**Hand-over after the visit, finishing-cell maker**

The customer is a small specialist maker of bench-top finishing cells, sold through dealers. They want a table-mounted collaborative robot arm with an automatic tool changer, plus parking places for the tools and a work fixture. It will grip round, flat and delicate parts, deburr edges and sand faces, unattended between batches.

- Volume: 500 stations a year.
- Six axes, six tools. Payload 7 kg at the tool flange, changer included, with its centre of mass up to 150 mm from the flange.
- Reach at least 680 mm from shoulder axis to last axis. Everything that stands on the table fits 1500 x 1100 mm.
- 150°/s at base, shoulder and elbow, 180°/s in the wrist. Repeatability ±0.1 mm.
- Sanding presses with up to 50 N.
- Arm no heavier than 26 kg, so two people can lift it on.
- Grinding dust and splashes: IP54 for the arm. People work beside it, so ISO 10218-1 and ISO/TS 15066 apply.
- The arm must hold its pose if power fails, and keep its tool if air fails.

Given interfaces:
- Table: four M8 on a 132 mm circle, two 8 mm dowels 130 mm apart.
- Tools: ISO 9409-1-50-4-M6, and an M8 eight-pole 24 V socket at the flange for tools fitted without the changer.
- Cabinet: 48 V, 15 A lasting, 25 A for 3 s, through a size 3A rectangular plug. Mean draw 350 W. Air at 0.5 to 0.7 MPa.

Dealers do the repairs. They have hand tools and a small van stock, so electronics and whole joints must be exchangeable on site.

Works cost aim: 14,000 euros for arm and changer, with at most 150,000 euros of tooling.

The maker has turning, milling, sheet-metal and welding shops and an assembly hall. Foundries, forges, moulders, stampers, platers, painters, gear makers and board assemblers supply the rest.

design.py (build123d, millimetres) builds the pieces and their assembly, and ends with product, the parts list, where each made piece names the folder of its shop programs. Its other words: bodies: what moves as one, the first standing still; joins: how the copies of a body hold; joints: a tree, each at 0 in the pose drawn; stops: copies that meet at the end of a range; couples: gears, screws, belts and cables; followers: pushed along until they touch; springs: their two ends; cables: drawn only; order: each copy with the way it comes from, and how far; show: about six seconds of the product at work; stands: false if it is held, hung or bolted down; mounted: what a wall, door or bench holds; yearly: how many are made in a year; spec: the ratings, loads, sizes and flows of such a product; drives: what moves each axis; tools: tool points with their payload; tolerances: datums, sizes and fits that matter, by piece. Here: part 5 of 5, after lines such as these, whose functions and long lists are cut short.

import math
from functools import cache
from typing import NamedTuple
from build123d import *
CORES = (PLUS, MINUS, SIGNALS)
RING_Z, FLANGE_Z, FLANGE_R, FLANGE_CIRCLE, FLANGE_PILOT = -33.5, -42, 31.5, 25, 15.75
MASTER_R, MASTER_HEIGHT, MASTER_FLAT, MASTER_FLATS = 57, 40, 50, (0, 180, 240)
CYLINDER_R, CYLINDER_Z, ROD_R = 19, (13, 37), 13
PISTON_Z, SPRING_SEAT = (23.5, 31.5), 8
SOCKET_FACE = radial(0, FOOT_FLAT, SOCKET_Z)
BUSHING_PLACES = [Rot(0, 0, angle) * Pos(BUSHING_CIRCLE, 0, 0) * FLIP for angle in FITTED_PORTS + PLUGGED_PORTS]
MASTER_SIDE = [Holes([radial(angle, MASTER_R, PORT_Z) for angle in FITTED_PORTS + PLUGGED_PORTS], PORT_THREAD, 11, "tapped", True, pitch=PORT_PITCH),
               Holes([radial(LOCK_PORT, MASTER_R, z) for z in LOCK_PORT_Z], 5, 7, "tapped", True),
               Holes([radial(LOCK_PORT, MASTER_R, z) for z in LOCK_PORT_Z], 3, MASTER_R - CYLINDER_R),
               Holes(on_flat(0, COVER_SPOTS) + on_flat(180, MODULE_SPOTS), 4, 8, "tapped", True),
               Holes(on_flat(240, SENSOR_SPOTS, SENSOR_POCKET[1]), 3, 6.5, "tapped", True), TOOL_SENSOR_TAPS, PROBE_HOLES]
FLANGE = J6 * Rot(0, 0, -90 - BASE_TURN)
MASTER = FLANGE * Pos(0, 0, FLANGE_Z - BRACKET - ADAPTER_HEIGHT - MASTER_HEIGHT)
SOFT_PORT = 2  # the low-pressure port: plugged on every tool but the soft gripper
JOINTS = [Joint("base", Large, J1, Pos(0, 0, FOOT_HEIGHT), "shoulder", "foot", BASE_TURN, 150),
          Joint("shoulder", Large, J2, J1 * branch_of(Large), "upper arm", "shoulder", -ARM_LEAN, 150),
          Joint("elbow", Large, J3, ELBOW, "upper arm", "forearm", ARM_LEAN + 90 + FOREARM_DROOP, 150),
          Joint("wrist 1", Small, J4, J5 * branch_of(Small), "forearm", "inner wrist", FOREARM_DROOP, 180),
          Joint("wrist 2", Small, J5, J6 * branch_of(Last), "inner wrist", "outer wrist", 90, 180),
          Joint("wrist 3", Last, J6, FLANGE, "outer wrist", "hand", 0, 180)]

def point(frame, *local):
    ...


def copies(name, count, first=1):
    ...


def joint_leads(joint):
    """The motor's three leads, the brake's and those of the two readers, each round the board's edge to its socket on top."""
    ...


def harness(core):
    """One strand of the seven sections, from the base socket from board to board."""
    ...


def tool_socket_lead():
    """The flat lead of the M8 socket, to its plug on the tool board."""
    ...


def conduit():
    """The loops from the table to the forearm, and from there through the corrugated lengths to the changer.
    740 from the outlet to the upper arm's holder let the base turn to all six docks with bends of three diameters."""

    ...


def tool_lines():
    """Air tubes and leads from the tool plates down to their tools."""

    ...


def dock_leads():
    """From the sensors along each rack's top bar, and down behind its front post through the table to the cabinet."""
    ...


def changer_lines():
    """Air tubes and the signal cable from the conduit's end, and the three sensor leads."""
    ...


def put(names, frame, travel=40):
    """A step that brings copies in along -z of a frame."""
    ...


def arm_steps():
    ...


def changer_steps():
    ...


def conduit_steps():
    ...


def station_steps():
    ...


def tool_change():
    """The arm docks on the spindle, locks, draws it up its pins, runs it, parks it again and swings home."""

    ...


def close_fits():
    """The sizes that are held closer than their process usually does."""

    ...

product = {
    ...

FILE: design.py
    "springs": [{"copy": "Lock spring-1", "from": ["piston", point(MASTER, 0, 0, SPRING_SEAT)], "to": ["hand", point(MASTER, 0, 0, PISTON_Z[1])]}],
    "tools": [{"on": "Tool flange-1", "at": point(FLANGE, 0, 0, FLANGE_Z), "payload_kg": 7}],  # master 2.2, heaviest tool 3.5, casting 0.9
    # 48 V, 15 A lasting and 25 A for 3 s: from the cabinet's 15 A slow fuse through the base socket, then from board to board by 1.5 mm2 and 2 mm gold contacts (XT30, or single).
    # The controller plans each move within these 1200 W. Each board takes its share through a fuse of its own: 15 A, 6.3 A in the wrists, 2 A in the flange.
    # The cabinet also earths the foot, takes the braking energy and ends the CAN bus; the tool board is its other end
    # 3.3 V, 0.15 A (controller, encoders, CAN): stepped down on each board from its fused 48 V.
    # Each motor (17 A peak in the large joints, 6 A in the small): the three half bridges of its board, by the three orange leads.
    # The stop button is on the cabinet's pendant, and its timed safety relay makes a stop of category 1: the drives halt and hold the arm, after 0.4 s the brake line opens,
    # and 0.1 s later, with the brakes shut, the gate line and the 48 V. No turning motor can feed these two stop lines of the grey cable:
    # - gate line, 48 V, 0.2 A, fused 1 A: each board steps it down to the 12 V of all its gate drivers, so without it the bridges and the brake switch are off;
    # - brake line, 48 V, 0.75 A, fused 1 A: the only supply of the six brake coils, each by its blue lead and the low-side switch of its board.
    # Each coil discharges into a 75 V suppressor, so its brake closes in about 20 ms. If the supply fails, each board's reserve keeps its gate drivers
    # alive for 80 ms, and the low sides short the motor until the brake holds.
    # Each encoder reader: the board's SPI, by a grey flat lead.
    # M8 tool socket: 24 V, 0.6 A, two outputs, two digital and two analogue inputs, all from the tool board, by its flat lead.
    # 24 V, 3 A and air at 0.6 MPa: from the cabinet through the conduit to the round connector and the fittings.
    # The third port is the soft gripper's alone. Its valve in the cabinet is fed by a precision regulator locked at 0.08 MPa, with a relief valve at 0.1 MPa
    # Two leads reach the sensor block (lock, unlock) and one the tool sensor. The arm leaves a dock with a tool only on lock and tool present together.
    # A coupled tool takes both through the mating face, and its switch tells which it is. The electric gripper needs no air;
    # three tools need only air, and their receptacles are capped. The six dock sensors: 24 V inputs of the cabinet, by their own leads.
    "cables": [*[strand for core in CORES for strand in harness(core)], *[lead for joint in JOINTS for lead in joint_leads(joint)], tool_socket_lead(),
               *conduit(), *changer_lines(), *tool_lines(), *dock_leads()],
    # Each harness section comes finished and tested. It is threaded from the output side and plugged as its joint goes on, before the split grip and the cap.
    # The end that passes a wrist's 8 mm grommets has a 6 x 5 signal plug and two single contacts, which go through one after the other.
    # Tubes and leads follow their conduit or tool
    "order": [*arm_steps(), *changer_steps(), *conduit_steps(), put("Base plug-1", SOCKET_FACE), *station_steps()],
    "show": tool_change(),
    "tolerances": close_fits(),
    "stands": False,
    "mounted": ["Foot-1", "Conduit plate-1", "Rack bar-1", "Rack bar-3", *copies("Fixture foot", 2)],  # the bolts into the table are left out
    "spec": {"grams": 66500,  # estimates: the arm 23 kg, master and conduit 2.5, six tools 14, two racks 21, fixture and workpieces 6; IP54 is the arm's alone
             "volts": 48, "watts": 350, "ip": 54, "mates": [["Tool flange-1", "PCD 50"], ["Foot-1", "PCD 132"]],
             "flows": [{"of": "air", "bar": bar, "in": point(MASTER * seat, 0, 0, -3), "out": point(MASTER * outlet), "bore": bore} for seat, outlet, bar, bore in (
                 *[(MASTER_SIDE[0].seats[port], BUSHING_PLACES[port], bar, 3.5) for port, bar in ((0, 6), (SOFT_PORT, 0.8))],
                 *[(seat, seat * Pos(0, 0, CYLINDER_R - MASTER_R - 2), 6, 1.8) for seat in MASTER_SIDE[1].seats])]},
}
